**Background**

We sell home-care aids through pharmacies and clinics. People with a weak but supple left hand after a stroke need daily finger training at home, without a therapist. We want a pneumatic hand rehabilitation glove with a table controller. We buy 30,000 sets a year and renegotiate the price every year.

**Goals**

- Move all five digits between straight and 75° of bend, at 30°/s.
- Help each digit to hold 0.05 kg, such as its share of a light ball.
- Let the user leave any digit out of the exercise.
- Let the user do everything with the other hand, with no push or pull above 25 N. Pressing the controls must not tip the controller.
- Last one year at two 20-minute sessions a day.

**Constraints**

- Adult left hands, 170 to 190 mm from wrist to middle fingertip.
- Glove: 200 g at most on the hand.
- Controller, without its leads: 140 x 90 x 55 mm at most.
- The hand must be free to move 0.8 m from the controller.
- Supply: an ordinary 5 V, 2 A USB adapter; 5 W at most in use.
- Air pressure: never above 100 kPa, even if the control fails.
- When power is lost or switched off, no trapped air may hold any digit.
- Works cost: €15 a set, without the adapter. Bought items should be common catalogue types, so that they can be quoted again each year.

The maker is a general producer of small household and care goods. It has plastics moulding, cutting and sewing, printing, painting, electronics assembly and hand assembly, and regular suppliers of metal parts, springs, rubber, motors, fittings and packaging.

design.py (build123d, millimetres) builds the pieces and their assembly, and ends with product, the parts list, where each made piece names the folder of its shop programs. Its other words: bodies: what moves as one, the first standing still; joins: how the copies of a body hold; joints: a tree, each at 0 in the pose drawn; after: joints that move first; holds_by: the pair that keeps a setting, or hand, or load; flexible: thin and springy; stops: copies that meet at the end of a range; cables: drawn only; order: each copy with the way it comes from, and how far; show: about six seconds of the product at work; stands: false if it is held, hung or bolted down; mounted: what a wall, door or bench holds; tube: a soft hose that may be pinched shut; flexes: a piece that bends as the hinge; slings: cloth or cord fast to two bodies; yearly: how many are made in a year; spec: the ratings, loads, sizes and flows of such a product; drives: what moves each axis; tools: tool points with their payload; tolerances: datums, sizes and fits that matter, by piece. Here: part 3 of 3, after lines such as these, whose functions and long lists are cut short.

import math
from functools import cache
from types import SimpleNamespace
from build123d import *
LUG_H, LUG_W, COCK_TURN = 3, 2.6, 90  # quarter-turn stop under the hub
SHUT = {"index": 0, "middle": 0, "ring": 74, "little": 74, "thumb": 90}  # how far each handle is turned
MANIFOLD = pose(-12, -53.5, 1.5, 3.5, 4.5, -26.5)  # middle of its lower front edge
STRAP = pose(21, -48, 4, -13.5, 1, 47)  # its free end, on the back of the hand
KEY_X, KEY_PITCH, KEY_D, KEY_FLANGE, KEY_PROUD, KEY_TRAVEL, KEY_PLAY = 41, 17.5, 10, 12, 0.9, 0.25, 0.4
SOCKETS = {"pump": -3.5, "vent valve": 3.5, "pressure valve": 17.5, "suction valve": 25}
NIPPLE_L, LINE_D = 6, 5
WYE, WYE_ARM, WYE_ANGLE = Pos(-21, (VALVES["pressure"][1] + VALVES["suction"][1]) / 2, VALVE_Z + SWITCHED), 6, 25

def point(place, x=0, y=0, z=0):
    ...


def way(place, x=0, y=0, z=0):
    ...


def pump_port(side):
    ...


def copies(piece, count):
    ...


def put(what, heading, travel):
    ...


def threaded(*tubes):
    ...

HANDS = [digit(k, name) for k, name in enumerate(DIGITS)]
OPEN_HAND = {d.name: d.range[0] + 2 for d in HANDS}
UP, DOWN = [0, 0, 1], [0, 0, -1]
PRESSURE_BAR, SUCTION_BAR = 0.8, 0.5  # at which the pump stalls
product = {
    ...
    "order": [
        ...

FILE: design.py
        *threaded("Outlet line-1", "Inlet line-1", "Vent line-1", "Port line-1"), put("Wye-1", way(WYE, x=1), 7), *threaded("Pressure line-1", "Suction line-1"),
        put("Clamp-1", UP, 25), put(copies("Clamp screw", 2), UP, 30),
        {"group": "board", "steps": [
            {"put": ["Board-1"]}, *(put([f"Switch-{k}", f"Switch plunger-{k}"], UP, 10) for k in (1, 2, 3)),
            put(["Power socket-1", *copies("Lead socket", len(SOCKETS))], DOWN, 10)]},
        {"group": "top", "steps": [{"put": ["Rim-1"]}, put(copies("Key", 3), DOWN, 15), put("@board", DOWN, 20), put(copies("Board screw", 4), DOWN, 15),
                                   put("Face plate-1", UP, 10), put(copies("Lead plug", len(SOCKETS)), [1, 0, 0], 10)]},
        put("@top", UP, 30), put(copies("Case screw", 4), DOWN, 45), put(copies("Foot", 4), DOWN, 5),
        *({"group": f"{d.name} bellows", "steps": [{"put": [d.bellows]}, put(d.inlet, way(d.root, y=-1), 10)]} for d in HANDS),
        # Strip and root pad are stitched to the sleeve before its pocket is, and all cloth is sewn before any stiff part is buttoned in
        *({"group": d.name, "steps": [
            {"put": [d.sleeve]}, put(d.strip, way(d.necks[3], z=1), 10), put(d.pad, way(d.root, z=1), 10), put(d.pocket, way(d.necks[-2], z=-1), 20)]} for d in HANDS),
        {"group": "distributor", "steps": [
            {"put": ["Distributor-1"]}, put("Distributor lid-1", way(MANIFOLD, z=1), 5), put(copies("Link tube", 4), way(MANIFOLD, y=1), 10),
            put([d.barrel for d in HANDS[:4]], way(MANIFOLD, y=1), 15)]},
        {"group": "hose plug", "steps": [{"put": ["Hose plug-1"]}, put("O-ring-1", [1, 0, 0], 6)]},
        {"group": "strap", "steps": [{"put": ["Web strap-1"]}, put("Hook patch-1", way(STRAP, z=-1), 5)]},
        {"group": "glove", "steps": [
            {"put": ["Glove body-1"]}, put("Cuff binding-1", [0, -1, 0], 10), put("Wrist flap-1", DOWN, 10), put("@strap", [0.1, 1, 0.15], 90),
            *(put(f"@{d.name}", way(d.root, y=1, z=0.2), 25) for d in HANDS), put("Manifold base-1", way(MANIFOLD, z=1), 20),
            *(step for d in (*HANDS[3::-1], HANDS[4]) for step in (
                *(put(seat, way(neck, z=1), 6) for seat, neck in zip((d.block, *d.clips, d.anchor), d.necks)),
                {"put": [f"@{d.name} bellows"], "path": [way(d.root, x=13), way(d.root, z=25)]})),
            put("@distributor", way(MANIFOLD, z=1), 20), *threaded("Hose-1"), put("Manifold cover-1", way(MANIFOLD, z=1), 20),
            put("Top label-1", way(MANIFOLD, z=1), 5), put("Side label-1", way(MANIFOLD, x=1), 5),
            *threaded(*(d.tube for d in HANDS)), put(HANDS[4].barrel, way(HANDS[4].cock, y=-1), 10), *threaded("Thumb feed-1"),
            *(put(d.plug, way(d.cock, z=1), 15) for d in HANDS)]},
        put("@hose plug", [-1, 0, 0], 20), put("@glove", [-1, 0, 0], 15), put("Power plug-1", [0, 1, 0], 15), put("USB plug-1", UP, 10),
    ],
    "show": [
        {"move": {"ring cock": -SHUT["ring"], "little cock": -SHUT["little"], "thumb cock": -SHUT["thumb"], "power key": KEY_TRAVEL}, "seconds": 0.6},
        {"move": {"power key": 0, **OPEN_HAND}, "seconds": 1},
        {"move": {"thumb cock": 0}, "seconds": 0.4},  # the thumb is left out and loose; the other hand keeps it aside while the fingers close
        {"move": {"index": 42, "middle": 42, "ring": 44, "little": 50}, "seconds": 1.4},
        {"move": OPEN_HAND, "seconds": 1.4},
        {"move": {"middle cock": SHUT["ring"], "ring cock": 0, "little cock": 0, "thumb cock": -SHUT["thumb"]}, "seconds": 0.5},  # three digits are left out for pinch training, and kept aside likewise
        {"move": {"index": 18, "thumb": -3}, "seconds": 1},
        {"move": {"index": OPEN_HAND["index"], "thumb": OPEN_HAND["thumb"]}, "seconds": 1},
    ],
    "stands": False, "mounted": ["Glove body-1"],  # the wearer's hand carries the glove, and the controller stands on its own feet
    "spec": {
        "grams": 420,
        "volts": 5, "watts": 5,
        "flows": [{"of": "air", "bar": PRESSURE_BAR, "in": point(pump_port(1), x=-NIPPLE_L - 2), "out": point(d.necks[-1]), "bore": 1.6,
                   "open": {f"{d.name} cock": -SHUT[d.name]}, "shut": {f"{d.name} cock": COCK_TURN - SHUT[d.name]}} for d in HANDS],
    },
}
